Subject: Disinfection robot for hospital rooms

We need a self-driving robot that disinfects hospital rooms with ultraviolet light, peroxide mist and plasma air cleaning. We expect to sell about 300 a year through dealers. Their technicians must reach lamps, filters, tank and battery with hand tools while the robot stands on its wheels.

It shares corridors with beds and people. It must turn within a 650 mm circle, stand no taller than 1.5 m while travelling, and travel with all lamp glass covered. In the room its lamps must shine all round, from below 0.6 m to above 1.35 m, with at least 200 W in total, and be in position within 30 s. Use the tube our dealers stock: T8, 25 W, G13 caps, 437.4 mm between cap faces.

It carries 4 kg of disinfectant, weighs no more than 50 kg empty, and treats for 1.5 h at 550 W. It drives at 0.7 m/s or more, climbs 1:12 ramps, crosses 5 mm door strips on dry and wet floors, stays upright when tilted 10 degrees, and never drives down a stair. With a flat main battery, staff must still be able to push it away for half an hour. It backs onto our dock for 25.6 V batteries: two contacts 84 mm apart, 130 mm above the floor.

Light and mist must stop when a person comes near, even if a sensor lead breaks. While the robot opens or closes, no moving part may press on a trapped hand with more than 75 N. The emergency stop takes the 22.3 mm panel hole of IEC 60947-5-1.

This is a mid-priced product: cost matters, but not ahead of safety. We build robots from sheet metal and formed plastic. We cannot pay for steel moulds for pieces over 300 mm, and a few fitters assemble everything with hand tools.

---

**1. Loads from ramp, wet floor and trapped hand**

I estimate 57 kg dry and 61 kg with a full tank, or 598 N. A 1:12 ramp asks 598 / 12 = 50 N of drive, and gaining speed at 0.8 m/s² another 49 N. On a wet floor of friction 0.3, the tyres must also stop the robot before a stair. Anything that opens or closes must press with less than 75 N.

**2. Nine tubes that disappear for the journey**

Eight 25 W tubes would give 200 W. Nine give 225 W and divide evenly round the body: two in each of three bays, and three in a neck whose windows face between the bays.

- A fixed mast loses. With tubes up to 1,350 mm and the 292 mm of head above them, it stands 1,642 mm tall. A neck that rises 480 mm travels at 1,345 mm and works at 1,825 mm, with its windows inside the body when down.
- Sliding shutters over the bays lose. They need 3 × 44 = 132 degrees to park, and beside the bays, air units and front panel only about 86 degrees of the body remain. Instead, each bay has a door with white skin on one side and mirror and tubes on the other. It turns 180 degrees.

**3. A neck that rests on its nut**

The neck weighs about 55 N. A Tr12x3 screw at 500 rpm lifts it at 25 mm/s, so the stroke takes 480 / 25 = 19 s. At the rated 150 N and 30% efficiency the screw needs 150 × 0.003 / (2π × 0.3) = 0.24 N m, or 13 W from a 30 W gear motor. A belt would need a brake; this screw should hold by friction.

The carriage stands on a rubber buffer on the nut, and two ties let it rise 5 mm and no more. A hand caught on the way down therefore bears the neck's weight, not the motor's force, and a switch stops the screw within that play. Two size 15 rails, with blocks 123 mm apart, take sideways pushes on the head.

**4. Doors stopped by the deck itself**

Each door turns on two 6001 bearings, driven from below by a self-locking worm gear motor. A 6 mm sleeve on the door runs in a slot of the top deck, whose ends are the stops. Peak torque puts 3 / 0.040 = 75 N on the sleeve. At the door's edge, 77 mm out, a hand feels 3 / 0.077 = 39 N. A folded liner behind each door keeps light and mist out of the body.

**5. Two driven wheels that follow the floor**

Two 6.5 inch hub motors on the centre line let the robot turn on the spot; four 60 mm casters keep it upright. Rigidly mounted drive wheels would hang free over a shallow dip, so each has its own sprung arm. The spring, 19.4 N/mm compressed 9 mm, gives 19.4 × 9 × 58 / 110 = 92 N at the wheel. With the wheel module's own weight that is about 123 N on each tyre, and a 3 mm dip costs only 16 N.

- Ramp with acceleration: 99 N × 0.0825 m = 8.2 N m, against 2 × 5 N m rated.
- Wet stop: 1.1 m/s² would ask 61 × 1.1 = 67 N. Braking takes about 12 N off each trailing wheel, which leaves 0.3 × 223 = 67 N of grip: no margin. The controller therefore drives at 0.7 m/s and brakes at 0.8 m/s²: 49 N asked of 0.3 × 229 = 69 N, to be tested.
- Ramp foot: the wheels must drop 157 / 12 × 175 / 332 = 6.9 mm; the arms allow 7.7 mm.

**6. Decks and posts carry, plastic covers**

Bays, air units and front panel take about 274 of the shell's 360 degrees, so it cannot be the frame. A 4 mm steel base plate carries three 4 mm aluminium decks on aluminium posts. The plate weighs about 3.5 kg. In aluminium it would save 2.3 kg, but raise the centre of gravity. The handle is bolted through metal blocks and beams to posts.

**7. Mist up the middle, air at the sides**

Nine ultrasonic heads make mist in a polypropylene tub. A blower sends it up a telescopic PVC duct to six nozzles. A stretching hose would hold liquid in its folds; the straight duct drains back. Two air units draw room air through a filter and plasma cassette and blow it out of a grille above. Each grille's 142 holes of 4.5 mm open 23 cm², half the fan shelf's opening, and each drawer's 60 holes and finger pull only about 16 cm², so the flow is modest.

**8. Power that fails safe**

Treatment needs 550 × 1.5 = 825 Wh. The 25.6 V, 40 Ah battery gives 922 Wh down to 10% charge. The stop button drops two relays in series, cutting wheels, lift, doors, lamps and mist. Six radars in the head hold two contact loops closed; a person or a broken lead opens them. Drop sensors look 400 mm ahead of the casters; a wet stop from 0.7 m/s takes about 340 mm. A reserve battery feeds the brake release.

Motors, lamps, ballasts, scanner, computer, battery, rails and bearings are bought. Most cables to the racks rise through a loom grommet of 30 mm bore; the computer's pass a notch in the bay deck's edge. Two spiral cables wind round the mist duct to feed the neck. Hoses return the tub's overflow to the tank and the tank's overflow to the floor.

**Making, at 300 a year**

- Decks, plates, racks, reflectors: laser cut, bent where needed, small holes drilled and tapped. No tools of their own but drill jigs.
- Large covers: thermoformed ABS, 3 mm. Base cover, front cover and base door share one tool.
- Body shell, hatches, door skins: cut flat and bent hot over one form.
- Collar, console, nozzles, cap, filter drawer, mist tub: injection moulded, all under 300 mm.
- Tank: rotationally moulded HDPE.
- Posts: sawn bar, tapped. Wheel arms, lift blocks and the lift posts' rail seats: milled. Pivots and duct fittings: turned.

**Assembly and service**

1. Bolt pillars, wheel modules, skirt and casters to the base plate; add scanner, batteries and tank.
2. Lower the base cover; add the lower deck with boards, then the lift.
3. Add bay deck, carriage, mist chamber, air racks, liners and top deck.
4. Build the neck on its carriage.
5. Lower the hull, hang the doors and fit their tubes.
6. Add handle, shoulder, front panel, drawers and head.
7. Slide in tub and pump; close the covers; fit the neck's tubes.

Tank and then battery leave through the rear base door, held by two screws. Filters come out with their drawers. Neck tubes lean out over the collar.

**Check against the brief**

- Turning circle 650 mm: met, 560 mm over bumpers and handle.
- Travelling height 1.5 m: met, 1,345 mm. Glass covered: met, neck tubes at 616 to 1,053 mm in a body 1,128 mm high, door tubes turned inward.
- Light from 0.6 to 1.35 m: met at both ends, tubes from 498 to 1,533 mm; between 936 and 1,131 mm, the collar's top, no tube is exposed, and that height is lit only at a slant, and its dose has to be worked out. All round: met, neck windows open 70 degrees to either side of their tubes, bays more, and 60 are needed. 200 W: met, 225 W. Stock tube: met, holders 437.4 + 2 × 0.5 mm apart.
- In position within 30 s: met, 19 s for the neck and 180 / 45 = 4 s for the doors, 23 s even in turn.
- 4 kg of disinfectant: met; the tank, 284 mm wide, holds 2.78 × 0.96 × 1.5 = 4.0 litres, about 4.1 kg. One 14 mm narrower would hold only 3.8 litres, about 3.9 kg. The 4.0 litres stand 150 mm deep, at the very top of the upper float, which may signal sooner: its height has to be set by test.
- 50 kg empty: missed, about 57 kg. Battery, hub motors and steel plate are the price of run time and a low centre of gravity. An aluminium plate would still leave 55 kg: will the buyer accept 57, and what a wider stance adds?
- 1.5 h at 550 W: met with a new battery, 922 / 550 = 1.7 h; below 825 / 922 = 89% of its capacity it must be replaced.
- 0.7 m/s: met, 8.5 rad/s × 0.0825 m = 0.7 m/s. 1:12 ramp: met at nominal sizes, with 0.8 mm of wheel drop to spare, against which tyre and caster tolerances have to be worked out; on a wet ramp only at steady speed, as 82 N of grip does not bear the 99 N of climbing and accelerating. Braking on the way down, dry and stowed, asks (47 + 46) N × 0.44 m = 41 N m, and casters begin to lift at 44: to be tested. On a wet ramp only 67 − 50 = 17 N is left to brake with, so ramps are marked on its map, and it goes onto them and down at 0.2 m/s: 17 / 61 = 0.28 m/s² stops it in 0.2² / (2 × 0.28) = 0.07 m, to be tested.
- 5 mm strip: to be tested dry, missed wet from a standstill. Two casters meeting it together need about 120 N, or 133 N when backing with a full tank. Driving forward presses the trailing wheels down, and backing relieves them: dry grip, at friction 0.6, is 186 N forward but 122 N backing, where the robot needs a run-up; wet grip is 82 and 67 N. The controller therefore takes every strip with a run-up: 0.3 m/s brings 61 × 0.3² / 2 = 2.7 J, and lifting two casters takes about 1 J; the jolt has to be tested.
- 10 degree tilt: to be tested; I estimate 48 N m asked of 55 sideways, while fore and aft casters begin to lift at 44 to 51 N m. A push of only 24 to 29 N on the handle's side lifts casters, and the body leans 1.6 degrees onto a wheel stop. The casters must stand farther out, for which the 650 mm circle leaves 45 mm all round; how far, and what this asks of the wheel drop at a ramp's foot and of the drop sensors' reach, has to be worked out. The model below has neither the wider stance nor the lift's soft spring and load switch; casters, braking and lift hold up its release.
- Stairs, person detection and broken leads: provided for, to be tested.
- Pushing with a flat battery: to be tested; 40 minutes estimated.
- Trapped hand 75 N: met at a door edge, 39 N, but 40 mm from the pivot it is 75 N, and whether a hand can be caught nearer has to be tested; under the sinking neck 55 N, if the screw stops within 5 / 25 = 0.2 s, also to be tested; missed above the rising head, which the motor can press against a shelf with 400 − 55 = 345 N at peak. The neck must stand on a soft spring at the nut, with a load switch that stops and reverses the lift before it pushes with 55 + 75 = 130 N; its overrun has to be tested.
- Dock contacts and stop button hole: met, 84 to 85 mm apart at 130.5 mm, and 22.3 mm.
- Hand-tool service and mould limit: met, as told above; the largest injection-moulded piece is the collar, 240 mm, and the rotationally moulded tank is 284 mm. Hand-tool assembly: met only if racks come spot-welded, nuts pressed in and the hull welded, which suppliers have to be asked.
- Cost: not costed; quotes are needed before release.

design.py (build123d, millimetres) builds the pieces and their assembly, and ends with product, the parts list, where each made piece names the folder of its shop programs. Its other words: bodies: what moves as one, the first standing still; joins: how the copies of a body hold; joints: a tree, each at 0 in the pose drawn; stops: copies that meet at the end of a range; couples: gears, screws, belts and cables; followers: pushed along until they touch; rolls: how it runs on the floor; springs: their two ends; cables: drawn only; order: each copy with the way it comes from, and how far; show: about six seconds of the product at work; along: threaded on before the wire is fixed; carries: the load of its use; yearly: how many are made in a year; spec: the ratings, loads, sizes and flows of such a product; drives: what moves each axis; tools: tool points with their payload; unit: two parts of one bought reducer or screw. Part 1 of 5:

FILE: design.py
"""Self-driving disinfection robot: ultraviolet tubes on a lifting neck and three turning doors, peroxide mist, plasma air cleaning."""

from functools import cache
from math import asin, atan2, cos, degrees, hypot, radians, sin, sqrt, tan

from build123d import *


# Heights are above the floor. A bearing is an angle round the upright axis, from the front (-y) toward +x, the robot's left.
# A path is a list of corners (a, b, inside radius); the wall lies to its left.
UP, DOWN, FRONT, BACK, LEFT, RIGHT = (0, 0, 1), (0, 0, -1), (0, -1, 0), (0, 1, 0), (-1, 0, 0), (1, 0, 0)
SIDES = (-1, 1)
PITCH = {3: 0.5, 4: 0.7, 5: 0.8, 6: 1.0, 8: 1.25, 22: 1.0}
CLEAR = {3: 3.4, 4: 4.5, 5: 5.5, 6: 6.6}
cover_t, sheet_t, mirror_t, deck_t, end_plate_t, slab_t = 3, 1.5, 0.8, 4, 6, 8
lead_in, seam_gap, cover_gap = 0.5, 0.2, 0.3
reflector_pin_hole, dowel_hole, dowel_slip_hole = 4.97, 2.98, 3.03  # reamed for m6 pins
sleeve_d, sleeve_h, washer_t = 6, 14, 0.8  # for M4 screws
door_seat_d, screw_seat_d = 27.99, 21.99  # M7 seats of the bearings 6001 and 608

# Base covers
base_r, floor_skirt_z, ring_z, ring_top, cover_z = 270, 11, 50, 112, 149
slot_z, slot_top, slot_y = 257, 286, -43
band_r, band_lap, band_z = 266.6, 10, ring_top + 1  # the bands end above the bumper ring, so that no formed cover has to enter another
bumper_z, bumper_h, bumper_out, bumper_half_angle = 72, 24, 10, 58
plate_z, plate_r, plate_ear_r = 78, 240, 262
plate_top = plate_z + deck_t
floor_skirt_path = [(251.6, 1), (239, plate_z, 3), (0, plate_z)]
bumper_ring_path = [(0, ring_z), (268.5, ring_z, 7), (270.2, 122)]
base_cover_path = [(270.2, 139), (268, 243, 22), (259.5, slot_z, 2), (0, slot_z)]
skirt_bearings, skirt_screw_r, skirt_opening_r, ring_screw_r, ring_opening_r = range(0, 360, 60), 229, 221, 253, 246
bumper_lead_bearings, bumper_lead_z = (36, 164), 88
base_door_y, door_band_half_angle, front_band_half_angle = 180, 47, 80.5
door_post_bearings, front_post_bearings, door_post_r, waist_post_w = (136, 224), (-66, 66), 255.3, 16
slot_floor_x, ledge_x, ledge_lap = 80, 236, 9
cover_opening, door_opening = (-149, 149, -30, 200, 12), (-105, 105, 160, 230, 12)
contact_bearings, ranger_bearings, contact_z = (171, 189), (-50, 0, 50, 180), 130.5
contact_neck_d, contact_neck, contact_stud, contact_hole, contact_r = 10, 6, 22, 13, band_r + 1.3
contact_washer_t, contact_nut_h, lug_t, wave_washer_t = 1.6, 3, 0.8, 0.5
drop_bearings, drop_z, drop_angle = (-20, 20, 160, 200), 140, 22  # they see the floor 400 ahead of the casters; a stop from 0.7 m/s on a wet floor takes 340

# Body
body_r, waist_top, shell_top, shoulder_top = 218, 360, 1106, 1128
waist_z, shoulder_z = slot_z + cover_gap, shell_top + cover_gap
waist_path = [(265.7, 247), (220, 321, 90), (217.4, 372, 3), (0, 372)]
shoulder_path = [(218.5, 1096), (216.9, shoulder_top, 13), (0, shoulder_top)]
hood_r, hood_centre, hood_blend = 160, (0, -97, 238), 20
bay_bearings, bay_z, bay_top, bay_half_angle = (60, 180, 300), 398, 1036, 22
air_bearings, drawer_top, drawer_half_angle = (120, 240), 470, 18.9
grille_z, grille_rows, grille_columns, grille_pitch, grille_d = 503, 11, 14, 9, 4.5
intake_z, intake_rows, intake_columns = 412, 5, 12
waist_screw_r, waist_post_r, post_screw_h = 218.4, 206.8, 62
waist_screw_z = slot_top + deck_t + post_screw_h
hatch_z, hatch_top, hatch_gap, hatch_screw_z = drawer_top + 3, 1038, 0.6, (628, 842, 1016)
key_w, key_t = 16, 6
rib_w, rib_top, rib_lead_in, rib_screw_y, rib_screw_pitch, tapping_pilot = 9, 1066, 2, -5, 260, 2.3
hull_tie_z, hull_tie_half_angle = 1094, 46
pod_y, pod_z, pod_sensor_x, pod_duct = 200, 328, 31, (32, 28)
collar_r, collar_bore_r, collar_screw_r, shoulder_hole_r = 120, 92, 110, 104
filler_d, filler_hole, filler_z, release_at = 36, 40, shoulder_top + 1.5, (-70, 165)

# Grey panel and console
panel_z, panel_top, panel_half_w, panel_foot_r, panel_y, panel_edge_r = 505, 1105.5, 119, 100, -180, 14
panel_side_slope, panel_foot_slope = 0.3, 0.07
panel_path = [(217, 480), (238, 555, 80), (242, 760, 1500), (288, 1280)]
brow_low, brow_high = (265, 1020), (218, 1112)
brow_angle = degrees(atan2(brow_low[0] - brow_high[0], brow_high[1] - brow_low[1]))
console_z, console_half_w, console_corner_r = 1015, 99, 20
stop_z, power_z, button_hole = 1068, 942, 22.3  # IEC 60947-5-1 panel hole
camera_z, bezel_w, bezel_h, bezel_y = 686, 32, 110, -233.5
panel_screws = [(102, 749), (88, 561)]
camera_screw_pitch, carrier_y = 45, -179

# Handle
handle_z, handle_h, handle_t, handle_x = 1074.5, 25, 8, 238
handle_y, handle_leg, handle_corner_r, handle_corner_angle, handle_screw_y = 33, 47, 166, 45, (50, 68)
handle_back_r = handle_corner_r + (handle_x - handle_corner_r) / cos(radians(handle_corner_angle))
handle_block_h, handle_play = 33, 0.1
handle_beam_r, handle_beam_w, handle_bolt_y = 205, 14, (41, 72)
handle_bolts = [(sqrt(handle_beam_r ** 2 - y * y), y) for y in handle_bolt_y]

# Neck and head
stroke, neck_r, neck_z, neck_top = 480, 89, 1070, 1592
neck_bearings, window_z, window_top, window_half_angle = (0, 120, 240), 1082, 1550, 23.2
neck_screw_bearings = [b + side * 38 for b in neck_bearings for side in SIDES]
neck_plate_r, neck_plate_z, neck_mirror_r, neck_tab_r = 87.4, 1553, 42, 32.5
neck_seam, neck_screw_hole = 1, 4  # the seam stays open, so the shell springs over its plates and the screws draw it shut
neck_flank = [(17, -neck_mirror_r), (35.5, -78.5)]
tie_z, tie_screw_at = (1218, 1445), 24
radar_bearings, radar_size = range(0, 360, 60), (20, 10)  # each looks 43 degrees down and 60 to every side
bowl_z, bowl_top, dome_z, dome_flat, dome_top = neck_plate_z + end_plate_t, 1723, 1744, 1797, 1812
bowl_path = [(0, bowl_z), (85.6, bowl_z, 3), (88, 1611, 28), (160, 1656, 120), (199.5, 1698, 40), (200.2, 1733)]
dome_path = [(200.2, 1734), (199.6, 1753, 4), (98, dome_flat, 40), (67, dome_flat, 2), (65.6, 1824, 2), (0, 1824)]
light_r, light_z, light_top = 195.2, 1715, 1748.5  # it stands 1.6 clear of bowl, dome and funnel, which are formed to 0.5
funnel_z, funnel_t = bowl_z + cover_t + 100, 2
funnel_path = [(0, funnel_z), (60, funnel_z, 10), (190.4, 1739, 2), (190.8, 1758)]
head_post_r, head_post_bearings, neck_plug_at = 48, (60, 180, 300), (0, 68)
signal_bearing = 300  # the signals have a plug and a channel of their own, apart from the lamp wires
nozzle_bearings, nozzle_r, nozzle_d, nozzle_h, nozzle_bore, nozzle_hole = range(0, 360, 60), 142, 72, 8, 10, 14
cap_r, cap_h = 72, 28

# Lamps: T8 tubes with G13 caps (IEC 60061)
tube_d, tube_length, tube_pin_d, tube_pin_pitch, tube_pin_length = 26, 437.4, 2.4, 12.7, 7
holder_reach, holder_t, holder_play, lamp_lead_at = 27, 10, 0.5, 14

# Lamp doors, about their pivots with the lamps toward -y
pivot_r, door_gap, door_half_angle, door_sweep_r, door_front = 185, 4, 20.6, 80, 40  # the edges pass the jambs at 2.8
door_z, door_h = bay_z + door_gap, bay_top - bay_z - 2 * door_gap
door_tube_x, door_tube_y = 38, -23
door_tab_x, door_tab_w, door_tab_reach, door_tab_pitch, door_tab_y = 63, 20, 10, 10, -1.5
door_tab_screws = [(a * door_tab_x + b * door_tab_pitch / 2, door_tab_y) for a in SIDES for b in SIDES]
pivot_screw_r, housing_screw_r, three_screws = 11.5, 21, (60, 180, 300)
stop_pin_r, switch_length, switch_gap, liner_apothem, liner_screw_r = 40, 27, 0.8, 83, 74
switch_x = stop_pin_r + sleeve_d / 2 + switch_gap + switch_length / 2
motor_pilot_d, door_motor_h, door_motor_grip, door_motor_screws = 24, 30, 24, (0, 120, 240)

# Running gear
wheel_d, wheel_w, track, axle_d, axle_flats = 165, 50, 380, 16, 12
axle_z = wheel_d / 2
arm_x, arm_w, arm_h, arm_length, axle_screw_y = 147.5, 25, 20, 110, 16
arm_z = 38  # the pivots lie low, so that braking takes little load off the wheels
arm_top = arm_z + arm_h / 2
arm_down, arm_up, arm_post_hole = 4, 6, 14  # the wheels drop 8 and rise 11
arm_buffer_d, arm_buffer_t, buffer_plate_t, spring_guide_d = 22, 3, 3, 18
spring_y, spring_free, spring_d, spring_wire, spring_coils = -52, 39, 25, 3, 4
spring_length = plate_z - arm_top
clevis_gap, clevis_w, clevis_t, clevis_screws = 27.2, 45, 24, [(-13, 0), (13, 0)]
clevis_dowels, plate_dowel_hole = [(-18, -7.5), (18, 7.5)], 3.1  # they set the wheel's toe; their holes in the base plate have room for its zinc
caster_r, caster_bearings, caster_d, caster_trail = 195, (28, 145, 215, 332), 60, 15  # the casters alone keep the body upright, sideways too
caster_plate, caster_plate_t, caster_holes = 47, 2.5, [(a * 17.5, b * 17.5) for a in SIDES for b in SIDES]
wheel_notch_x, wheel_notch_y = 161, 91
floor_light_bearings, floor_light_r, floor_light_half_angle = (53, 127, 233, 307), 215, 10

# Chassis fittings
battery_size, battery_y, battery_volts, battery_socket = (218, 190, 148), -8, 25.6, (-89, 35, 10)
battery_z, tank_z, foam_t, foam_gap = plate_top, plate_top + sheet_t, 4, 3
clamp_t, clamp_y, clamp_screws = 3, battery_size[1] / 2 + 0.5, [(-30, 15), (30, 15)]
spar_x, spar_y, spar_length, spar_w, spar_h, spar_screw_y = 117, -120, 230, 10, 25, (-110, -45, 45, 100)
spar_screws = [(side * spar_x, y) for side in SIDES for y in spar_screw_y]
tank_size, tank_y, tank_edge_r, tank_t = (284, 102, 166), 167, 15, 3
tank_top = tank_z + tank_size[2]
lance_z = tank_top + 1.5
strap_screws, fill_at, lance_at, overflow_at = [(-150, 176), (150, 176)], (96, 151), (-52, 151), (-10, 146)
spill_at, drain_at = (-54, 101), (62, 96)
scanner_y, scanner_z, scanner_foot_screws, scanner_screws = -212, 198, [(-20, -162), (20, -162)], [(-22, 24), (22, 24)]
floor_leads = [(116, -140), (80, 101)]
reserve_at, reserve_size, reserve_holes = (-118, -150), (62, 54, 32), [(-36, 12), (36, 12)]

# Frame
pillars = [(side * x, y) for side in SIDES for x, y in ((65, -135), (160, 112))]
standoffs = [(side * x, y) for side in SIDES for x, y in ((85, -170), (140, 135))]
side_post_d, side_post_bearings = 12, (91, 142.5)
rod_d, lower_deck_r, deck_r, top_deck_r = 16, 234, 214, 213
lower_deck_top, bay_deck_z, top_deck_top = slot_top + deck_t, bay_z - deck_t, bay_top + deck_t
slot_wall_screws, shield_screws, shield_y, shield_w = [(-175, -28), (175, -28)], [(-45, -169), (45, -169)], -158, 124
speaker_at, speaker_holes = (0, -100), [(-21, -21), (21, 21)]
pump_at, pump_holes = (22, 120), [(-40, 0), (40, 0)]
drip_tray, drip_tray_h, drip_tray_t, seal_washer_h = (-76, 76, -74, 142), 8, 2, 1.2
pump_z = lower_deck_top + drip_tray_t + seal_washer_h
mist_driver_at, mist_driver_holes = (-128, -99), [(-50, 0), (50, 0)]
driver_at, driver_size, driver_holes = (123, -75), (86, 112, 30), [(side * 38, y) for side in SIDES for y in (-30, 30)]
loom_at, loom_d, data_notch_at = (-100, 161), 30, (206, 22)

# Boards on the lower deck, in reach behind the rear waist
deck_board_z = slot_top + 16
power_board_at, power_board_size, main_fuse_at = (-141, 10), (150, 110), (-47.5, -20)
power_board_holes = [(a * 70, b * 50) for a in SIDES for b in SIDES]
power_sockets = {"battery": (-64, -20), "wheels": (62, -32), "control": (62, -10), "mist": (62, 10), "lamps": (62, 30),
                 "dock": (-57, 44), "computer": (-36, 44), "stop": (-18, 44), "base": (2, 44), "relays": (26, 44), "lamp relay": (50, 46)}
base_board_at, base_board_size = (141, 35), (110, 100)
base_board_holes = [(a * 50, b * 45) for a in SIDES for b in SIDES]
base_rows = {-42: ["front bumper", "drop 1", "drop 2", "driver", "brakes"], -30: ["ranger 1", "ranger 2", "ranger 3", "front light"],
             30: ["ranger 4", "battery", "release", "rear light"], 42: ["rear bumper", "drop 3", "drop 4", "supply", "computer"]}
base_sockets = {name: (-36 + 18 * k, v) for v, names in base_rows.items() for k, name in enumerate(names)} | {"air sensors": (-43, 8), "relays": (-43, -6), "reserve": (28, 20)}

# Lift
post_x, post_y, post_w, rail_seat, rail_w = 40, -140, 20, 1, 15
post_dowels, dowel_out = [(-6.5, -6.5), (6.5, 5.5)], 3
lift_dowels = [(side * post_x + x, post_y + y) for side in SIDES for x, y in post_dowels]
rail_z, rail_length, rail_hole_z = 375, 660, range(385, 1030, 40)
rail_screw_z = (*rail_hole_z[:-1:2], rail_hole_z[-2])
block_z, block_holes = (890, 1013), [(a * 12.5, b * 10) for a in SIDES for b in SIDES]
carriage_y, carriage_z, carriage_w = -115, 868, 116
gusset_screw_z, foot_screw_y, gusset_z = (980, 1055), (-68, -38), 965
motor_mount_z, foot_block_z, top_block_z, lift_block_h, coupling_slot = 394, 440, 999, 20, 22
rail_block_w, rail_block_gap = 32, 2  # the rail blocks pass on either side of the screw blocks and the motor mount
nut_z, nut_block_h, nut_block_bore, nut_block_screw_x, nut_screw_x, motor_screw_r = 956, 19, 24, 12, 16.5, 14
nut_buffer_t, nut_play, nut_ties = 8, 5, [(-22, 17.5), (22, 17.5)]
nut_block_z, tie_sleeve_h = nut_z + slab_t + nut_buffer_t, nut_buffer_t + slab_t + nut_play
nut_switch_holes, nut_wire_at = [(-11.1, 3.8), (11.1, 14.1)], (-30, 6)
limit_switch_z = (396, 1016)

# Mist path
tub_r, tub_z, tub_rim, tub_t, tub_flange_r, tub_flange_t, tub_ears = 73, 325, 369, 2.5, 79, 3, (31, 59, -96, 84)
tub_hooks, tub_screws, hook_d = [(-45, -90), (45, -90)], [(-45, 76), (45, 76)], 8
tub_rib_t, tub_rib_h, tub_rib_pitch, tub_rib_draft = 1.8, 20, 24, 0.5
chamber_r, chamber_t, lid_r, lid_t, lid_leg, lid_screw_r, lid_screw_bearings = 75, 3, 88, 8, 50, 82, (0, 135, 225)
liquid_z, standpipe_z = 361, 366
chamber_z = tub_rim + 0.65 * foam_t  # the foam gasket is squeezed 35%
lid_z = bay_z + lid_leg
mist_heads, mist_head_hole, feed_at, feed_hole = [(32 * a, 32 * b) for a in (-1, 0, 1) for b in (-1, 0, 1)], 20, (0, 58), 10
standpipe_at, standpipe_hole = (-58, 0), 12
blower_at, blower_holes, level_switch_at = (0, 50), [(a * 16, b * 16) for b in SIDES for a in SIDES], (0, -56)
blower_port, flap_t = 34, 0.2
baffle_posts = [(-35, 0), (35, 0)]
tub_plug_at, tub_plug_size, tub_plug_holes = (-56, 176), (32, 18, 24), [(-21, 0), (21, 0)]
outer_duct_d, inner_duct_d, duct_t, gland_z, duct_nose = 40, 32, 2, 1085, (1, 4)
outer_duct_z, inner_duct_z, inner_duct_top = lid_z + lid_t + 2, 1075, funnel_z - 3
fill_pipe_d, fill_pipe_z, fill_pipe_top = 20, 238, filler_z - 20

# Air units, about the body's axis with the grille toward -y
rack_y, rack_half_w, rack_front, fan_shelf_z, duct_lid_z = -105, 70.5, -200, 469.5, 606
fan_y, fan_holes = -158, [(a * 35.75, b * 35.75) for a in SIDES for b in SIDES]  # 80 mm fan
seal_slope = 5  # shelf and cassette meet like wedges, face to face and only in the drawer's last 14
shelf_place = Pos(0, fan_y, fan_shelf_z) * Rot(-seal_slope, 0, 0)
rack_foot_screws, rack_top_screws = [(-58, -96), (58, -96)], [(-45, -117), (45, -117)]
ballast_x, ballast_z, ballast_holes = 28, 925, [(0, -69), (0, 69)]
control_z, control_board_size, control_holes = 725, (120, 160), [(a * 55, b * 75) for a in SIDES for b in SIDES]
control_rows = {-68: ["supply", "lift", None, "right air"], -54: ["left door", "rear door", "right door", "lamp relay"], -42: ["pump", "mist", "tank level", "left air"],
                42: [None, None, "left door ballast", "right door ballast"], 54: ["blower", "door switches", "rear door ballast", "lift switches"], 68: ["neck ballast", "head", "computer", "tub level"]}
control_sockets = {name: (-37.5 + 25 * k, v) for v, names in control_rows.items() for k, name in enumerate(names) if name}
rack_wire_z, duct_wire_at, fan_wire_at = 826, (56, -128), (5, 484)
air_sensor_holes = terminal_holes = [(-24, 0), (24, 0)]
terminal_z, terminal_h, terminals = 505, 22, {"Neck terminal": -28, "Signal terminal": 27}
lamp_spiral_d, lamp_coil_r, lamp_coil_turns = 9.5, 38, 6
signal_spiral_d, signal_coil_r, signal_coil_turns = 6, 27, 10
drawer_half_w, drawer_back, drawer_t, magnet_x, socket_z = 68, -112.3, 2.5, 45, 452
filter_z, filter_size = 16.5, (114, 76, 18)


def polar(bearing, r):
    return r * sin(radians(bearing)), -r * cos(radians(bearing))


def ring_of(bearings, r):
    return [polar(b, r) for b in bearings]


def shifted(points, by):
    return [(x + by[0], y + by[1]) for x, y in points]


def turned(points, bearing):
    c, s = cos(radians(bearing)), sin(radians(bearing))
    return [(x * c - y * s, x * s + y * c) for x, y in points]


def in_bays(points):
    return [p for b in bay_bearings for p in turned(shifted(points, (0, -pivot_r)), b)]


def in_air_units(points):
    return [p for b in air_bearings for p in turned(points, b)]


def facing(point, way):
    """A place at the point, with its z along the way."""
    return Plane(origin=point, z_dir=way).location


def path_edges(path, t, shift):
    """Lines and arcs along a path, at the depth shift in a wall of thickness t."""
    corners = [Vector(*p[:2]) for p in path]
    ways = [(b - a).normalized() for a, b in zip(corners, corners[1:])]
    lefts = [Vector(-w.Y, w.X) for w in ways]
    here, edges = corners[0] + lefts[0] * shift, []
    for k, corner in enumerate(path[1:-1]):
        a, b = ways[k], ways[k + 1]
        turn = atan2(a.cross(b).Z, a.dot(b))
        r = (corner[2] if len(corner) > 2 else t) + (t - shift if turn > 0 else shift)
        tip = corners[k + 1] + (lefts[k] + lefts[k + 1]) * (shift / (1 + a.dot(b)))
        start, end = tip - a * (r * tan(abs(turn) / 2)), tip + b * (r * tan(abs(turn) / 2))
        edges += [Edge.make_line(here, start), Edge.make_tangent_arc(start, a, end)]
        here = end
    return [*edges, Edge.make_line(here, corners[-1] + lefts[-1] * shift)]


def wall_section(path, t):
    near, far = path_edges(path, t, 0), path_edges(path, t, t)
    return Face(Wire([*near, Edge.make_line(near[-1] @ 1, far[-1] @ 1), *far[::-1], Edge.make_line(far[0] @ 0, near[0] @ 0)]))


def full_section(path, t, shift):
    """All that lies between a path and the axis."""
    edges = path_edges(path, t, shift)
    corners = [edges[-1] @ 1, Vector(0, (edges[-1] @ 1).Y), Vector(0, (edges[0] @ 0).Y), edges[0] @ 0]
    return Face(Wire(edges + [Edge.make_line(a, b) for a, b in zip(corners, corners[1:]) if (b - a).length > 1e-6]))


def outline(corners):
    return Face(Wire.make_polygon(corners))


# Features: each acts on the part or sketch that is being built.
def round_cover(path, low, high, t=cover_t):
    """A wall of revolution between two heights, standing on z = 0."""
    section = wall_section(path, t) & outline([(-1, low), (400, low), (400, high), (-1, high)])
    revolve(Plane.XZ * Pos(0, -low) * section.face(), Axis.Z)


def lathe(corners, mode=Mode.ADD, at=Location()):
    add(at * Solid.revolve(Plane.XZ * outline(corners), 360, Axis.Z), mode=mode)


def sector(r0, r1, z0, z1, bearing, half_angle, mode=Mode.ADD, at=Location()):
    section = Plane.XZ * outline([(r0, z0), (r1, z0), (r1, z1), (r0, z1)])
    add(at * Rot(0, 0, bearing - 90 - half_angle) * Solid.revolve(section, 2 * half_angle, Axis.Z), mode=mode)


def strip(axis, start, end, path, t=sheet_t, bearing=0):
    """Bent sheet: a path in the other two axes, drawn out along this one."""
    plane, way = {"x": (Plane.YZ, RIGHT), "y": (Plane.XZ, BACK), "z": (Plane.XY, UP)}[axis]
    add(Rot(0, 0, bearing) * Solid.extrude(Pos(Vector(way) * start) * (plane * wall_section(path, t)), Vector(way) * (end - start)))


def block(x0, x1, y0, y1, z0, z1, mode=Mode.ADD):
    add(Solid.make_box(abs(x1 - x0), abs(y1 - y0), abs(z1 - z0), Plane((min(x0, x1), min(y0, y1), min(z0, z1)))), mode=mode)


def rods(d, points, way, length, mode=Mode.ADD):
    add([Solid.make_cylinder(d / 2, length, Plane(origin=p, z_dir=way)) for p in points], mode=mode)


def rod(d, z0, z1, mode=Mode.ADD):
    rods(d, [(0, 0, z0)], UP, z1 - z0, mode)


def bores(d, points, way, depth):
    rods(d, points, way, depth, Mode.SUBTRACT)


def tapped(m, points, way, depth):
    """Blind threads, drilled three pitches deeper."""
    bores(m, points, way, depth)
    bores(m - PITCH[m], points, way, depth + 3 * PITCH[m])


def countersinks(m, points, way, deeper=0.0):
    add([Solid.make_cone(1.12 * m + deeper, 0, 1.12 * m + deeper, Plane(origin=p, z_dir=way)) for p in points], mode=Mode.SUBTRACT)


def seat(d, at, depth):
    """A bore with a lead-in, sunk into the face that the place stands on."""
    lathe([(0, 0), (0, -depth), (d / 2, -depth), (d / 2, -lead_in), (d / 2 + lead_in, 0)], Mode.SUBTRACT, at)


def radial_bores(d, spots, r, depth):
    add([Solid.make_cylinder(d / 2, depth, Plane((*polar(b, r), z), UP, polar(b, -1))) for b, z in spots], mode=Mode.SUBTRACT)


def hexagon(across_flats, z0, z1, mode=Mode.ADD):
    extrude(Pos(0, 0, z0) * outline(ring_of(range(30, 390, 60), across_flats / sqrt(3))), z1 - z0, dir=UP, mode=mode)


def holes(d, points):
    with Locations(*points):
        Circle(d / 2, mode=Mode.SUBTRACT)


def window(x0, x1, y0, y1, r, bearing=0, mode=Mode.SUBTRACT):
    with Locations(Rot(0, 0, bearing) * Pos((x0 + x1) / 2, (y0 + y1) / 2)):
        RectangleRounded(abs(x1 - x0), abs(y1 - y0), r, mode=mode)


# ---------------------------------------------------------------- Base covers
def skirt_opening():
    with BuildSketch() as opening:
        Circle(skirt_opening_r)
        RectangleRounded(track + wheel_w + 6, 2 * wheel_notch_y, 10)
    return opening.sketch


def make_floor_skirt():
    opening = skirt_opening()
    with BuildPart() as skirt:
        round_cover(floor_skirt_path, floor_skirt_z, plate_z)
        extrude(opening, plate_z, mode=Mode.SUBTRACT)
        bores(CLEAR[4], ring_of(skirt_bearings, skirt_screw_r) + strap_screws, UP, plate_z)
    return skirt.part


def make_bumper_ring():
    with BuildPart() as ring:
        round_cover(bumper_ring_path, ring_z, ring_top)
        rod(2 * ring_opening_r, 0, 10, Mode.SUBTRACT)
        bores(CLEAR[4], ring_of(skirt_bearings, ring_screw_r), UP, 10)
        radial_bores(5, [(b, bumper_lead_z - ring_z) for b in bumper_lead_bearings], base_r + 1, 8)
    return ring.part


band_h = cover_z + band_lap - band_z
band_screw_z = plate_top + post_screw_h


def make_sensor_band():  # a black acrylic that passes infrared
    with BuildPart() as band:
        sector(band_r - cover_t, band_r, 0, band_h, 0, front_band_half_angle)
        radial_bores(CLEAR[5], [(b, band_screw_z - band_z) for b in front_post_bearings], base_r, 10)
    return band.part


side_band_bearing = (front_band_half_angle + 180 - door_band_half_angle) / 2


def make_side_band():
    with BuildPart() as band:
        sector(band_r - cover_t, band_r, 0, band_h, 0, side_band_bearing - front_band_half_angle - degrees(cover_gap / band_r))
    return band.part


def make_door_band():
    with BuildPart() as band:
        sector(band_r - cover_t, band_r, 0, band_h, 180, door_band_half_angle)
        radial_bores(contact_hole, [(b, contact_z - band_z) for b in contact_bearings], base_r, 10)
        radial_bores(CLEAR[5], [(b, band_screw_z - band_z) for b in door_post_bearings], base_r, 10)
    return band.part


scanner_hole = 56
front_notch = (-slot_floor_x - cover_gap, slot_floor_x + cover_gap, scanner_y, 0, 10)


def make_front_cover():  # it draws off forward, for the scanner, the front sensors and the reserve battery
    with BuildPart() as cover:
        round_cover(base_cover_path, cover_z, slot_z)
        block(-300, 300, -300, slot_y - cover_gap, -1, slot_z, Mode.INTERSECT)
        with BuildSketch():
            window(*front_notch, mode=Mode.ADD)
            with Locations((0, scanner_y)):
                Circle(scanner_hole / 2)
        extrude(amount=slot_z, mode=Mode.SUBTRACT)
    return cover.part


def make_base_cover():
    with BuildPart() as cover:
        round_cover(base_cover_path, cover_z, slot_z)
        block(-300, 300, slot_y, base_door_y, -1, slot_z, Mode.INTERSECT)
        with BuildSketch():
            window(*cover_opening, mode=Mode.ADD)
        extrude(amount=slot_z, mode=Mode.SUBTRACT)
        bores(11, pillars, UP, slot_z)
    return cover.part


def make_slot_floor():  # it stays on the front pillars
    with BuildPart() as floor:
        with BuildSketch() as plan:
            Polygon(*[(side * slot_floor_x, y) for side, y in ((-1, scanner_y + cover_gap), (1, scanner_y + cover_gap), (1, slot_y - 0.3), (-1, slot_y - 0.3))], align=None)
            fillet(plan.vertices().group_by(Axis.Y)[0], front_notch[4])
            holes(scanner_hole, [(0, scanner_y)])
            holes(11, pillars[::2])
        extrude(amount=cover_t)
    return floor.part


def make_cover_ledge():  # joins the slot's floor to the base cover, and carries the front cover's edges
    with BuildPart() as ledge:
        with BuildSketch():
            window(-ledge_x, ledge_x, slot_y - ledge_lap, cover_opening[2], 3, mode=Mode.ADD)
            for side in SIDES:
                window(side * (slot_floor_x - 6), side * (slot_floor_x + ledge_lap), scanner_y - ledge_lap, slot_y, 3, mode=Mode.ADD)
        extrude(amount=cover_t)
    return ledge.part


def make_base_door():  # tank and battery come out here, with the robot standing
    with BuildPart() as door:
        round_cover(base_cover_path, cover_z, slot_z)
        block(-300, 300, base_door_y + cover_gap, 300, -1, slot_z, Mode.INTERSECT)
        with BuildSketch():
            window(*door_opening, mode=Mode.ADD)
        extrude(amount=slot_z, mode=Mode.SUBTRACT)
    return door.part


def waist_body(inset):
    """The waist, with the hood that swells over the scanner."""
    low, high = waist_path[0][1] + cover_t, waist_path[-1][1] - 2 * cover_t
    with BuildPart() as body:
        revolve(Plane.XZ * full_section(waist_path, cover_t, inset), Axis.Z)
        add(Pos(hood_centre) * Rot(0, 0, 90) * Solid.make_sphere(hood_r - inset))
        block(-300, 300, -300, 300, low, high, Mode.INTERSECT)
        hood = body.faces().filter_by(GeomType.SPHERE)
        fillet([edge for edge in hood.edges() if edge.bounding_box().size.Z > 1], hood_blend + inset)
    return Pos(0, 0, -slot_top) * body.part


def make_front_waist():
    outside, inside = waist_body(0), waist_body(cover_t)
    with BuildPart() as waist:
        add(outside)
        block(-base_r, base_r, -base_r, slot_y, 0, waist_top - slot_top, Mode.INTERSECT)
        add(inside, mode=Mode.SUBTRACT)
    return waist.part


def make_rear_waist():  # it comes off with the air sensors, for fuses, boards, pump, mist tub and motors
    with BuildPart() as waist:
        round_cover(waist_path, waist_z, waist_top - cover_gap)
        block(-base_r, base_r, slot_y + cover_gap, base_r, -1, waist_top, Mode.INTERSECT)
        for bearing in air_bearings:
            mouth = [(*polar(bearing, waist_screw_r + 0.3), waist_screw_z - waist_z)]
            bores(CLEAR[4], mouth, polar(bearing, -1), 6)
            countersinks(4, mouth, polar(bearing, -1), deeper=0.3)
        bores(grille_d, [(side * pod_sensor_x + u, pod_y, pod_z + v - waist_z) for side in SIDES for u in (-8, 8) for v in (-8, 0, 8)], BACK, 40)
    return waist.part


pod_place = Plane((0, pod_y, pod_z), RIGHT, BACK).location


def make_sensor_pod():
    """Its ducts bring each air sensor the room's own air, far from both cleaners' outlets and shut off from the inside of the robot"""
    inside = pod_place.inverse() * Solid.revolve(Plane.XZ * full_section(waist_path, cover_t, cover_t + 0.1), 360, Axis.Z)
    (w, h), centres = pod_duct, [(side * pod_sensor_x, 0) for side in SIDES]
    bosses = [p for centre in centres for p in shifted(air_sensor_holes, centre)]
    with BuildPart() as pod:
        with BuildSketch():
            RectangleRounded(4 * pod_sensor_x, h + 8, 4)
        extrude(amount=cover_t)
        with BuildSketch(), Locations(*centres):
            RectangleRounded(w, h, 3)
        extrude(amount=30)
        rods(8, bosses, UP, 9)
        add(inside, mode=Mode.INTERSECT)
        with BuildSketch(), Locations(*centres), GridLocations(w / 2 - 1, 0, 2, 1):  # in and out
            RectangleRounded(w / 2 - 3, h - 4, 1)
        extrude(amount=30, mode=Mode.SUBTRACT)
        bores(tapping_pilot, bosses, UP, 9)
    return pod.part


def make_slot_wall():
    with BuildPart() as wall:
        strip("x", -228, 228, [(-20, 0), (slot_y + cover_t, 0), (slot_y + cover_t, slot_z - slot_top + 0.5)])
        bores(CLEAR[4], slot_wall_screws, DOWN, sheet_t)
    return wall.part


def make_slot_cheek():
    with BuildPart() as cheek:
        with BuildSketch():
            Polygon((0, 0), (56, 0), (38.5, 28), (0, 28), align=None)
        extrude(amount=cover_t)
    return cheek.part


def make_scanner_shield():
    with BuildPart() as shield:
        strip("x", -shield_w / 2, shield_w / 2, [(shield_y, slot_z - slot_top + 0.5), (shield_y, 0), (shield_y - 20, 0)])
        bores(CLEAR[4], shield_screws, DOWN, sheet_t)
    return shield.part


def make_charging_contact():  # its neck passes the band, so that nuts and lug clamp metal only
    r, relief = contact_neck_d / 2, contact_neck + 1.5
    with BuildPart() as contact:
        lathe([(0, -contact_stud), (2.3, -contact_stud), (3, 0.7 - contact_stud), (3, -relief), (2.25, -relief), (2.25, -contact_neck), (r, -contact_neck), (r, 0), (11, 0), (11, 2), (10, 3), (0, 3)])
    return contact.part


# ---------------------------------------------------------------- Body covers
def panel_outline(y, inset):
    """The grey panel's U in the plane at y."""
    depth = panel_y - y
    half, foot = panel_half_w - panel_side_slope * depth - inset * hypot(1, panel_side_slope), panel_z + panel_foot_slope * depth + inset
    face = outline([(-half, y, foot), (half, y, foot), (half, y, 1260), (-half, y, 1260)])
    return face.fillet_2d(panel_foot_r - 0.25 * depth - inset, face.vertices().group_by(Axis.Z)[0])


def brow_r(z, inset=0.0):
    return brow_low[0] - (z - brow_low[1]) * tan(radians(brow_angle)) - inset / cos(radians(brow_angle))


def under_brow(inset):
    return [(0, 480), (brow_r(960, inset), 480), (brow_r(960, inset), 960), (brow_r(1250, inset), 1250), (0, 1250)]


@cache
def panel_wedge(inset):
    """Tapered sides, a face that follows the body's curve, and a round edge between them."""
    with BuildPart() as wedge:
        loft([panel_outline(panel_y + 20, inset), panel_outline(panel_y - 120, inset)], ruled=True)
        revolve(Plane.XZ * full_section(panel_path, cover_t, inset), Axis.Z, mode=Mode.INTERSECT)
        rim = [e for e in wedge.edges() if e.bounding_box().max.Y < panel_y and e.bounding_box().min.Z < 1250 and (e.bounding_box().size.Z > 0.01 or e.center().Z < panel_z + 10)]
        fillet(rim, panel_edge_r - inset)
    return wedge.part


@cache
def panel_body(inset):
    wedge = panel_wedge(inset)
    below = cover_t + 0.1 + inset
    with BuildPart() as body:
        add(wedge)
        lathe(under_brow(below), Mode.INTERSECT)
        middles = [(e, e @ 0.5) for e in body.edges()]
        fillet([e for e, p in middles if abs(hypot(p.X, p.Y) - brow_r(p.Z, below)) < 0.01 and p.Y < panel_y + 19], 5 - inset)
    return body.part


stop_place = facing((0, -brow_r(stop_z), stop_z), (0, -cos(radians(brow_angle)), sin(radians(brow_angle))))
face_slope = (panel_path[3][0] - panel_path[2][0]) / (panel_path[3][1] - panel_path[2][1])
power_place = facing((0, -panel_path[2][0] - face_slope * (power_z - panel_path[2][1]), power_z), (0, -1, -face_slope))
panel_origin = Pos(0, panel_y, panel_z)


def make_grey_panel():
    outside, inside, own = panel_body(0), panel_body(cover_t), panel_origin.inverse()
    with BuildPart() as panel:
        add(own * outside)
        block(-150, 150, -150, 0, -10, panel_top - panel_z, Mode.INTERSECT)
        add(own * inside, mode=Mode.SUBTRACT)
        with BuildSketch(Plane.XZ):
            with Locations((0, camera_z - panel_z)):
                SlotOverall(bezel_h, bezel_w, rotation=90)
            with Locations(*[(side * x, z - panel_z) for side in SIDES for x, z in panel_screws]):
                Circle(4.5)
        extrude(amount=100, mode=Mode.SUBTRACT)
        with Locations(own * stop_place, own * power_place):
            Cylinder(button_hole / 2, 24, mode=Mode.SUBTRACT)
    return panel.part


def behind_console():
    """Section of what the console lies on: the panel's top and the body."""
    r = body_r + 0.3
    z = brow_low[1] + (brow_r(brow_low[1], cover_t) - r) / tan(radians(brow_angle))
    return [(0, 900), (brow_r(900, cover_t), 900), (r, z), (r, 1200), (0, 1200)]


def make_console(drilled=True):
    wedge, own = panel_wedge(0), panel_origin.inverse()
    with BuildPart() as console:
        add(own * wedge)
        with BuildSketch(Plane.XZ.offset(-30)) as front:
            low, high = console_z - panel_z, brow_high[1] - 3 - panel_z
            Polygon((-console_half_w, low), (console_half_w, low), (panel_half_w, high), (-panel_half_w, high), align=None)
            fillet(front.vertices().group_by(Axis.Y)[0], console_corner_r)
        extrude(amount=180, mode=Mode.INTERSECT)
        lathe(under_brow(0), Mode.INTERSECT, own)
        lathe(behind_console(), Mode.SUBTRACT, own)
        if drilled:
            with Locations(own * stop_place):
                Cylinder(button_hole / 2, 24, mode=Mode.SUBTRACT)
    return console.part


def grille_spots():
    """Bearing from the middle, and height, of each hole of a field with round corners."""
    grid = [((c - (grille_columns - 1) / 2) * grille_pitch, (r - (grille_rows - 1) / 2) * grille_pitch) for c in range(grille_columns) for r in range(grille_rows)]
    half_w, half_h = grid[-1]
    return [(degrees(u / body_r), grille_z + half_h + v) for u, v in grid if hypot(max(abs(u) - half_w + 28, 0), max(abs(v) - half_h + 28, 0)) < 31]


def make_body_shell():
    inner_r = body_r - cover_t
    inner_face = Solid.make_cylinder(inner_r - 0.5, 1200).faces().filter_by(GeomType.CYLINDER)[0]
    hatch = Solid.thicken((inner_face & Solid.extrude(Pos(0, 20) * panel_outline(panel_y, -0.6), (0, -100, 0))).face(), cover_t + 1)
    with BuildPart() as shell:
        sector(inner_r, body_r, 0, shell_top - waist_top, 0, 180 - degrees(seam_gap / body_r / 2))
        add(Pos(0, 0, -waist_top) * hatch, mode=Mode.SUBTRACT)
        for bearing in bay_bearings:
            sector(inner_r - 1, body_r + 1, bay_z - waist_top, bay_top - waist_top, bearing, bay_half_angle, Mode.SUBTRACT)
        for bearing in air_bearings:
            sector(inner_r - 1, body_r + 1, bay_z - 1 - waist_top, hatch_top + hatch_gap - waist_top, bearing, drawer_half_angle, Mode.SUBTRACT)
        first, last = degrees(asin((handle_y - hatch_gap) / body_r)), degrees(asin((handle_y + handle_leg + hatch_gap) / inner_r))
        low, high = (handle_z - waist_top + side * (handle_block_h / 2 + hatch_gap) for side in SIDES)
        for side in SIDES:  # the handle's blocks pass through
            sector(inner_r - 1, body_r + 1, low, high, side * (90 + (first + last) / 2), (last - first) / 2, Mode.SUBTRACT)
    return shell.part


def make_service_hatch(drilled=True):  # it carries the grille, and uncovers fan, boards and ballasts
    with BuildPart() as hatch:
        sector(body_r - cover_t, body_r, 0, hatch_top - hatch_z, 0, drawer_half_angle - degrees(hatch_gap / body_r))
        radial_bores(grille_d, [(b, z - hatch_z) for b, z in grille_spots()], body_r + 1, 6)
        if drilled:
            mouths = [(0, -body_r, z - hatch_z) for z in hatch_screw_z]
            bores(CLEAR[4], mouths, BACK, 2 * cover_t)
            countersinks(4, [(x, y - 0.5, z) for x, y, z in mouths], BACK, deeper=0.5)
    return hatch.part


def make_hatch_pad():
    return make_ring(CLEAR[4], 13, cover_t)


rib_x, rib_length = liner_apothem + mirror_t, rib_top - bay_z
rib_screw_z = [bay_z + rib_length / 2 + k * rib_screw_pitch for k in (-1, 0, 1)]
rib_section = [(0, 0), *[(x, pivot_r - sqrt((body_r - cover_t - 0.05) ** 2 - (rib_x + x) ** 2)) for x in (0, rib_w)], (rib_w, 0)]


def make_jamb_rib():  # bonded behind each jamb and screwed to the bay's liner; the hull stands on the six ribs' feet
    with BuildPart() as rib:
        with BuildSketch():
            Polygon(*rib_section, align=None)
        extrude(amount=rib_length)
        chamfer(rib.edges().filter_by(Axis.Y).group_by(Axis.X)[0], rib_lead_in)
        bores(tapping_pilot, [(0, rib_screw_y, z - bay_z) for z in rib_screw_z], RIGHT, rib_w)
    return rib.part


def make_hull_tie():  # closes the shell's top ring behind the grey panel
    r = body_r - cover_t - 0.1
    with BuildPart() as tie:
        sector(r - 18, r, 0, key_t, 0, hull_tie_half_angle)
        sector(r - 6, r + 1, 0, key_t, 0, hull_tie_half_angle - 11, Mode.SUBTRACT)
    return tie.part


def make_hull_key():  # clocks the shell's foot in the bay deck
    with BuildPart() as key:
        with BuildSketch():
            Polygon((-key_w / 2, 12), (-key_w / 2, -8), (-4, -16), (4, -16), (key_w / 2, -8), (key_w / 2, 12), align=None)
        extrude(amount=key_t)
    return key.part


def make_shoulder():
    with BuildPart() as shoulder:
        round_cover(shoulder_path, shoulder_z, shoulder_top)
        rod(2 * shoulder_hole_r, 0, 30, Mode.SUBTRACT)
        bores(CLEAR[4], ring_of(bay_bearings, collar_screw_r), UP, 30)
        bores(filler_hole, [fill_at], UP, 30)  # filler
        bores(button_hole, [release_at], UP, 30)  # brake release
    return shoulder.part


collar_depth = 22


def make_collar():
    with BuildPart() as collar:
        lathe([(collar_bore_r, -collar_depth), (collar_bore_r + 2.8, -collar_depth), (collar_bore_r + 3, -14), (shoulder_hole_r - 0.5, -3), (shoulder_hole_r - 0.3, 0), (collar_r, 0), (collar_r - 0.05, 1),
               (collar_r - 2, 3), (shoulder_hole_r - 1, 3), (shoulder_hole_r - 3.3, -2), (collar_bore_r + 0.2, -13)])
        bores(CLEAR[4], ring_of(bay_bearings, collar_screw_r), UP, 3)
    return collar.part


def make_neck_wiper():
    with BuildPart() as wiper:
        with BuildSketch():
            Circle(neck_r + 9)
            Circle(neck_r - 0.3, mode=Mode.SUBTRACT)
            holes(8, ring_of(neck_screw_bearings, neck_r))
        extrude(amount=3)
    return wiper.part


def make_camera_bezel():
    with BuildPart() as bezel:
        with BuildSketch():
            SlotOverall(bezel_h - 0.4, bezel_w - 0.4)
            with Locations((4, 0)):
                SlotOverall(80, 17, mode=Mode.SUBTRACT)
        extrude(amount=8)
        with BuildSketch(Plane.XY.offset(8)):
            SlotOverall(bezel_h - 5, bezel_w - 5)
        extrude(amount=-5, mode=Mode.SUBTRACT)
    return bezel.part


def inside_panel(y):
    """Half the width between the panel's sides, less a glue line."""
    return panel_half_w - cover_t * hypot(1, panel_side_slope) - 0.15 - panel_side_slope * (panel_y - y)


def make_panel_stop():  # leads a blow on the stop button into the top deck
    with BuildPart() as stop:
        with BuildSketch():
            Polygon((0, 0), (-26, 0), (-16, -26), (-26 * panel_side_slope, -26), align=None)
        extrude(amount=slab_t)
    return stop.part


def make_panel_carrier():
    inner_x = lambda y: inside_panel(carrier_y + y)
    with BuildPart() as carrier:
        strip("z", 0, 110, [(inner_x(-18), -18), (inner_x(0), 0), (-inner_x(0), 0), (-inner_x(-18), -18)])
        with BuildSketch(Plane.XZ):
            window(-97, 97, -135, 20, 10, mode=Mode.ADD)
        extrude(amount=sheet_t)
        with BuildSketch(Plane.XZ):
            for side in SIDES:
                window(side * 18, side * 78, -104, 90, 8, mode=Mode.ADD)
                window(side * post_x - 7, side * post_x + 7, -145, -118, 4, mode=Mode.ADD)
        extrude(amount=sheet_t, mode=Mode.SUBTRACT)
        bores(CLEAR[4], [(side * x, 0, z - camera_z) for side in SIDES for x, z in panel_screws], FRONT, sheet_t)
        bores(CLEAR[4], [(0, 0, side * camera_screw_pitch / 2) for side in SIDES], FRONT, sheet_t)
    return carrier.part


def make_panel_bar():
    with BuildPart() as bar:
        with BuildSketch():
            RectangleRounded(218, 24, 3)
            holes(CLEAR[4], [(side * post_x, 0) for side in SIDES])
            holes(4, [(side * x, 0) for side in SIDES for x, _ in panel_screws])
        extrude(amount=deck_t)
    return bar.part


def make_handle():
    with BuildPart() as handle:
        with BuildLine():
            leg = Line((handle_x, handle_y), (handle_x, handle_y + handle_leg))
            corner = JernArc(leg @ 1, leg % 1, handle_corner_r, handle_corner_angle)
            back = JernArc(corner @ 1, corner % 1, handle_back_r, 180 - 2 * handle_corner_angle)
            corner = JernArc(back @ 1, back % 1, handle_corner_r, handle_corner_angle)
            Line(corner @ 1, (-handle_x, handle_y))
        with BuildSketch(Plane.XZ.offset(-handle_y)), Locations((handle_x, 0)):
            RectangleRounded(handle_t, handle_h, 3)
        sweep()
        for side in SIDES:
            mouths = [(side * (handle_x + handle_t / 2), y, 0) for y in handle_screw_y]
            bores(CLEAR[6], mouths, (-side, 0, 0), handle_t)
            countersinks(6, mouths, (-side, 0, 0))
    return handle.part


def make_handle_block():  # its lips take the handle's moment, and it is bolted down on the handle beam, metal on metal
    face_x, groove = handle_x - handle_t / 2, (handle_h + handle_play) / 2
    with BuildPart() as bracket:
        with BuildSketch(Plane.XY.offset(-handle_block_h / 2)):
            Polygon((-38, 0), (handle_t, 0), (handle_t, handle_leg), (-52, handle_leg), align=None)
        extrude(amount=handle_block_h)
        block(0, handle_t, 0, handle_leg, -groove, groove, Mode.SUBTRACT)
        tapped(6, [(0, y - handle_y, 0) for y in handle_screw_y], LEFT, 19)
        bores(CLEAR[6], [(x - face_x, y - handle_y, handle_block_h / 2) for x, y in handle_bolts], DOWN, handle_block_h)
    return bracket.part


handle_beam_h = handle_z - handle_block_h / 2 - top_deck_top


def make_handle_beam():  # leads a weight on the handle into two side posts
    first, last = side_post_bearings
    with BuildPart() as beam:
        with BuildSketch():
            SlotArc(Edge.make_circle(handle_beam_r, start_angle=(first - last) / 2 - 90, end_angle=(last - first) / 2 - 90), handle_beam_w)
            holes(CLEAR[6], turned(ring_of(side_post_bearings, handle_beam_r), -(first + last) / 2))
            holes(6, turned(handle_bolts, -(first + last) / 2))
        extrude(amount=handle_beam_h / 2, both=True)
    return beam.part

# ---------------------------------------------------------------- Neck and head
def make_neck_shell():
    with BuildPart() as shell:
        sector(neck_r - sheet_t, neck_r, 0, neck_top - neck_z, 0, 180 - degrees(neck_seam / neck_r / 2))
        for bearing in neck_bearings:
            sector(neck_r - 3, neck_r + 1, window_z - neck_z, window_top - neck_z, bearing, window_half_angle, Mode.SUBTRACT)
        radial_bores(neck_screw_hole, [(b, z + end_plate_t / 2 - neck_z) for b in neck_screw_bearings for z in (neck_z, neck_plate_z)], neck_r + 1, 4)
    return shell.part


def on_flank(side, along, behind=0.0):
    """A point at a neck reflector's flank, measured from its root."""
    root, tip = (Vector(*corner) for corner in neck_flank)
    way = (tip - root).normalized()
    point = root + way * along + Vector(-way.Y, way.X) * behind
    return side * point.X, point.Y


flank_screws = [facing((*on_flank(side, tie_screw_at), z), Vector(on_flank(side, 0, -1)) - Vector(on_flank(side, 0))) for side in SIDES for z in tie_z]


def make_neck_reflector():
    height = neck_plate_z - neck_z - end_plate_t
    with BuildPart() as reflector:
        strip("z", 2, height - 2, [(-x, y) for x, y in neck_flank[::-1]] + neck_flank, mirror_t)
        strip("x", -10, 10, [(-27, height), (-neck_mirror_r, height), (-neck_mirror_r, 0), (-27, 0)], mirror_t)
        bores(CLEAR[3], [(0, -neck_tab_r)], UP, mirror_t)
        bores(5.2, [(0, -neck_tab_r, height)], DOWN, mirror_t)
        bores(CLEAR[3], [(0, -neck_mirror_r, height / 2 + side * holder_screw_z) for side in SIDES], BACK, mirror_t)
        bores(6, [(0, -neck_mirror_r, height / 2 + side * (holder_screw_z - lamp_lead_at)) for side in SIDES], BACK, mirror_t)  # lamp wires
        with Locations(*[Pos(0, 0, -neck_z - end_plate_t) * at for at in flank_screws]):
            Cylinder(CLEAR[3] / 2, 4, mode=Mode.SUBTRACT)
    return reflector.part


def make_reflector_tie():  # behind the screws in two neighbouring flanks
    near = [on_flank(1, along, mirror_t) for along in (12, 32)]
    far = turned([(-x, y) for x, y in near[::-1]], neck_bearings[1])
    with BuildPart() as tie:
        strip("z", -7, 7, far + near)
        with Locations(Pos(0, 0, -tie_z[0]) * Rot(0, 0, neck_bearings[1]) * flank_screws[0], Pos(0, 0, -tie_z[-1]) * flank_screws[-1]):
            Cylinder(4.2 / 2, 6, mode=Mode.SUBTRACT)
    return tie.part


def neck_plate():
    with BuildPart() as plate:
        with BuildSketch():
            Circle(neck_plate_r)
            Circle(26, mode=Mode.SUBTRACT)
            holes(button_hole, ring_of(head_post_bearings, neck_plug_at[1]))
        extrude(amount=end_plate_t)
        for bearing in neck_screw_bearings:
            tapped(3, [(*polar(bearing, neck_plate_r), end_plate_t / 2)], polar(bearing, -1), 7.5)
    return plate.part


def make_neck_foot_plate():
    blank = neck_plate()
    with BuildPart() as plate:
        add(blank)
        bores(CLEAR[4], [(side * post_x, y) for side in SIDES for y in foot_screw_y], UP, end_plate_t)
        bores(3, ring_of(neck_bearings, neck_tab_r), UP, end_plate_t)
    return plate.part


def make_neck_top_plate():
    blank = neck_plate()
    with BuildPart() as plate:
        add(blank)
        bores(4, ring_of(head_post_bearings, head_post_r), UP, end_plate_t)
        bores(reflector_pin_hole, ring_of(neck_bearings, neck_tab_r), UP, end_plate_t)
    return plate.part


signal_plug_at = polar(signal_bearing, neck_plug_at[1])


def make_head_bowl():
    with BuildPart() as bowl:
        round_cover(bowl_path, bowl_z, bowl_top)
        rod(54, 0, 10, Mode.SUBTRACT)
        bores(CLEAR[4], ring_of(head_post_bearings, head_post_r), UP, 10)
        bores(12, [signal_plug_at], UP, 10)
    return bowl.part


def make_light_band():
    with BuildPart() as band:
        sector(light_r - cover_t, light_r, 0, light_top - light_z, 0, 180 - degrees(seam_gap / light_r / 2))
    return band.part


def wall_r(corners, z):
    """The radius of a straight stretch of wall at a height."""
    (r0, z0, *_), (r1, z1, *_) = corners
    return r0 + (r1 - r0) * (z - z0) / (z1 - z0)


def make_head_sealant():  # a bead over the light band's edge; funnel and dome are set into it wet
    low, top = dome_z + 0.3, light_top - light_z
    funnel, dome = ([(wall_r(wall, z) - t, z - light_z) for z in (low, light_top)] for wall, t in ((funnel_path[2:], 0), (dome_path[:2], cover_t)))
    with BuildPart() as bead:
        lathe([funnel[0], (light_r - cover_t, low - light_z), (light_r - cover_t, top), (light_r, top), (light_r, low - light_z), *dome, (light_r, top + 1), (light_r - cover_t, top + 1), funnel[1]])
    return bead.part


def make_bowl_seal():  # its wedge leads the light band into the bowl, and its lip lies over the rim and sheds liquid outward
    rim = wall_r(bowl_path[4:], bowl_top)
    with BuildPart() as seal:
        lathe([(light_r, -7), (light_r + 0.5, -7), (rim - cover_t + 0.4, -2), (rim - cover_t + 0.4, -0.3), (rim, -0.3), (rim, 0.8), (light_r, 3)])
    return seal.part


dome_slope = (dome_flat - dome_path[1][1]) / (dome_path[1][0] - dome_path[2][0])
nozzle_z = dome_flat - dome_slope * (nozzle_r - dome_path[2][0])
nozzle_place = Pos(0, -nozzle_r, nozzle_z) * Rot(degrees(atan2(dome_slope, 1)), 0, 0)


def make_head_dome():
    with BuildPart() as dome:
        round_cover(dome_path, dome_z, dome_top)
        with Locations(*[Pos(0, 0, -dome_z) * Rot(0, 0, b) * nozzle_place for b in nozzle_bearings]):
            Cylinder(nozzle_hole / 2, 16, mode=Mode.SUBTRACT)
    return dome.part


def under_nozzle():
    """The dome's cone and a glue line, seen from a nozzle."""
    tip = nozzle_z + dome_slope * nozzle_r + 0.1
    return nozzle_place.inverse() * Solid.revolve(Plane.XZ * outline([(0, 1500), (300, 1500), (300, tip - dome_slope * 300), (0, tip)]), 360, Axis.Z)


nozzle_spigot = 6


def make_nozzle():
    dome = under_nozzle()
    with BuildPart() as nozzle:
        revolve(Plane.XZ * wall_section([(nozzle_d / 2 + 0.5, -4), (nozzle_d / 2 - 1.5, nozzle_h, 2), (0, nozzle_h)], 2), Axis.Z)
        add(dome, mode=Mode.SUBTRACT)
        lathe([(0, -nozzle_spigot), (nozzle_hole / 2 - 0.5, -nozzle_spigot), (nozzle_hole / 2 - 0.35, nozzle_h - 1), (0, nozzle_h - 1)])
        lathe([(0, -nozzle_spigot), (nozzle_bore / 2 + 0.15, -nozzle_spigot), (nozzle_bore / 2, nozzle_h), (0, nozzle_h)], Mode.SUBTRACT)
    return nozzle.part


cap_t = 2.5


def make_head_cap():
    with BuildPart() as cap:
        round_cover([(cap_r + 0.1, -5), (cap_r - 0.5, cap_h, 2), (0, cap_h)], 0, cap_h, cap_t)
    return cap.part


def make_mist_funnel():
    with BuildPart() as funnel:
        round_cover(funnel_path, funnel_z, light_top, funnel_t)
        rod(inner_duct_d, 0, 5, Mode.SUBTRACT)
        bores(CLEAR[4], ring_of(head_post_bearings, head_post_r), UP, 5)
    return funnel.part


# ---------------------------------------------------------------- Lamp doors
holder_screw_z = tube_length / 2 + holder_play + holder_t / 2
door_mirror_y = door_tube_y + holder_reach


def make_door_skin():
    with BuildPart() as skin:
        sector(body_r - cover_t, body_r, 0, door_h, 180, door_half_angle, at=Pos(0, -pivot_r))
    return skin.part


def make_door_plate():
    with BuildPart() as plate:
        with BuildSketch() as plan:
            with Locations((0, -pivot_r)):
                Circle(body_r - cover_t - 0.1)
            Circle(door_sweep_r - 1.5, mode=Mode.INTERSECT)
            with Locations((0, -door_front - 50)):
                Rectangle(200, 100, mode=Mode.SUBTRACT)
            fillet([v for v in plan.vertices() if abs(v.Y) > 5], 6)
            holes(3, door_tab_screws + ring_of(three_screws, pivot_screw_r))
            holes(4, [(stop_pin_r, 0)])
        extrude(amount=end_plate_t)
        seat(16, Pos(0, 0, end_plate_t), end_plate_t)
        seat(16, Rot(180, 0, 0), 1)
    return plate.part
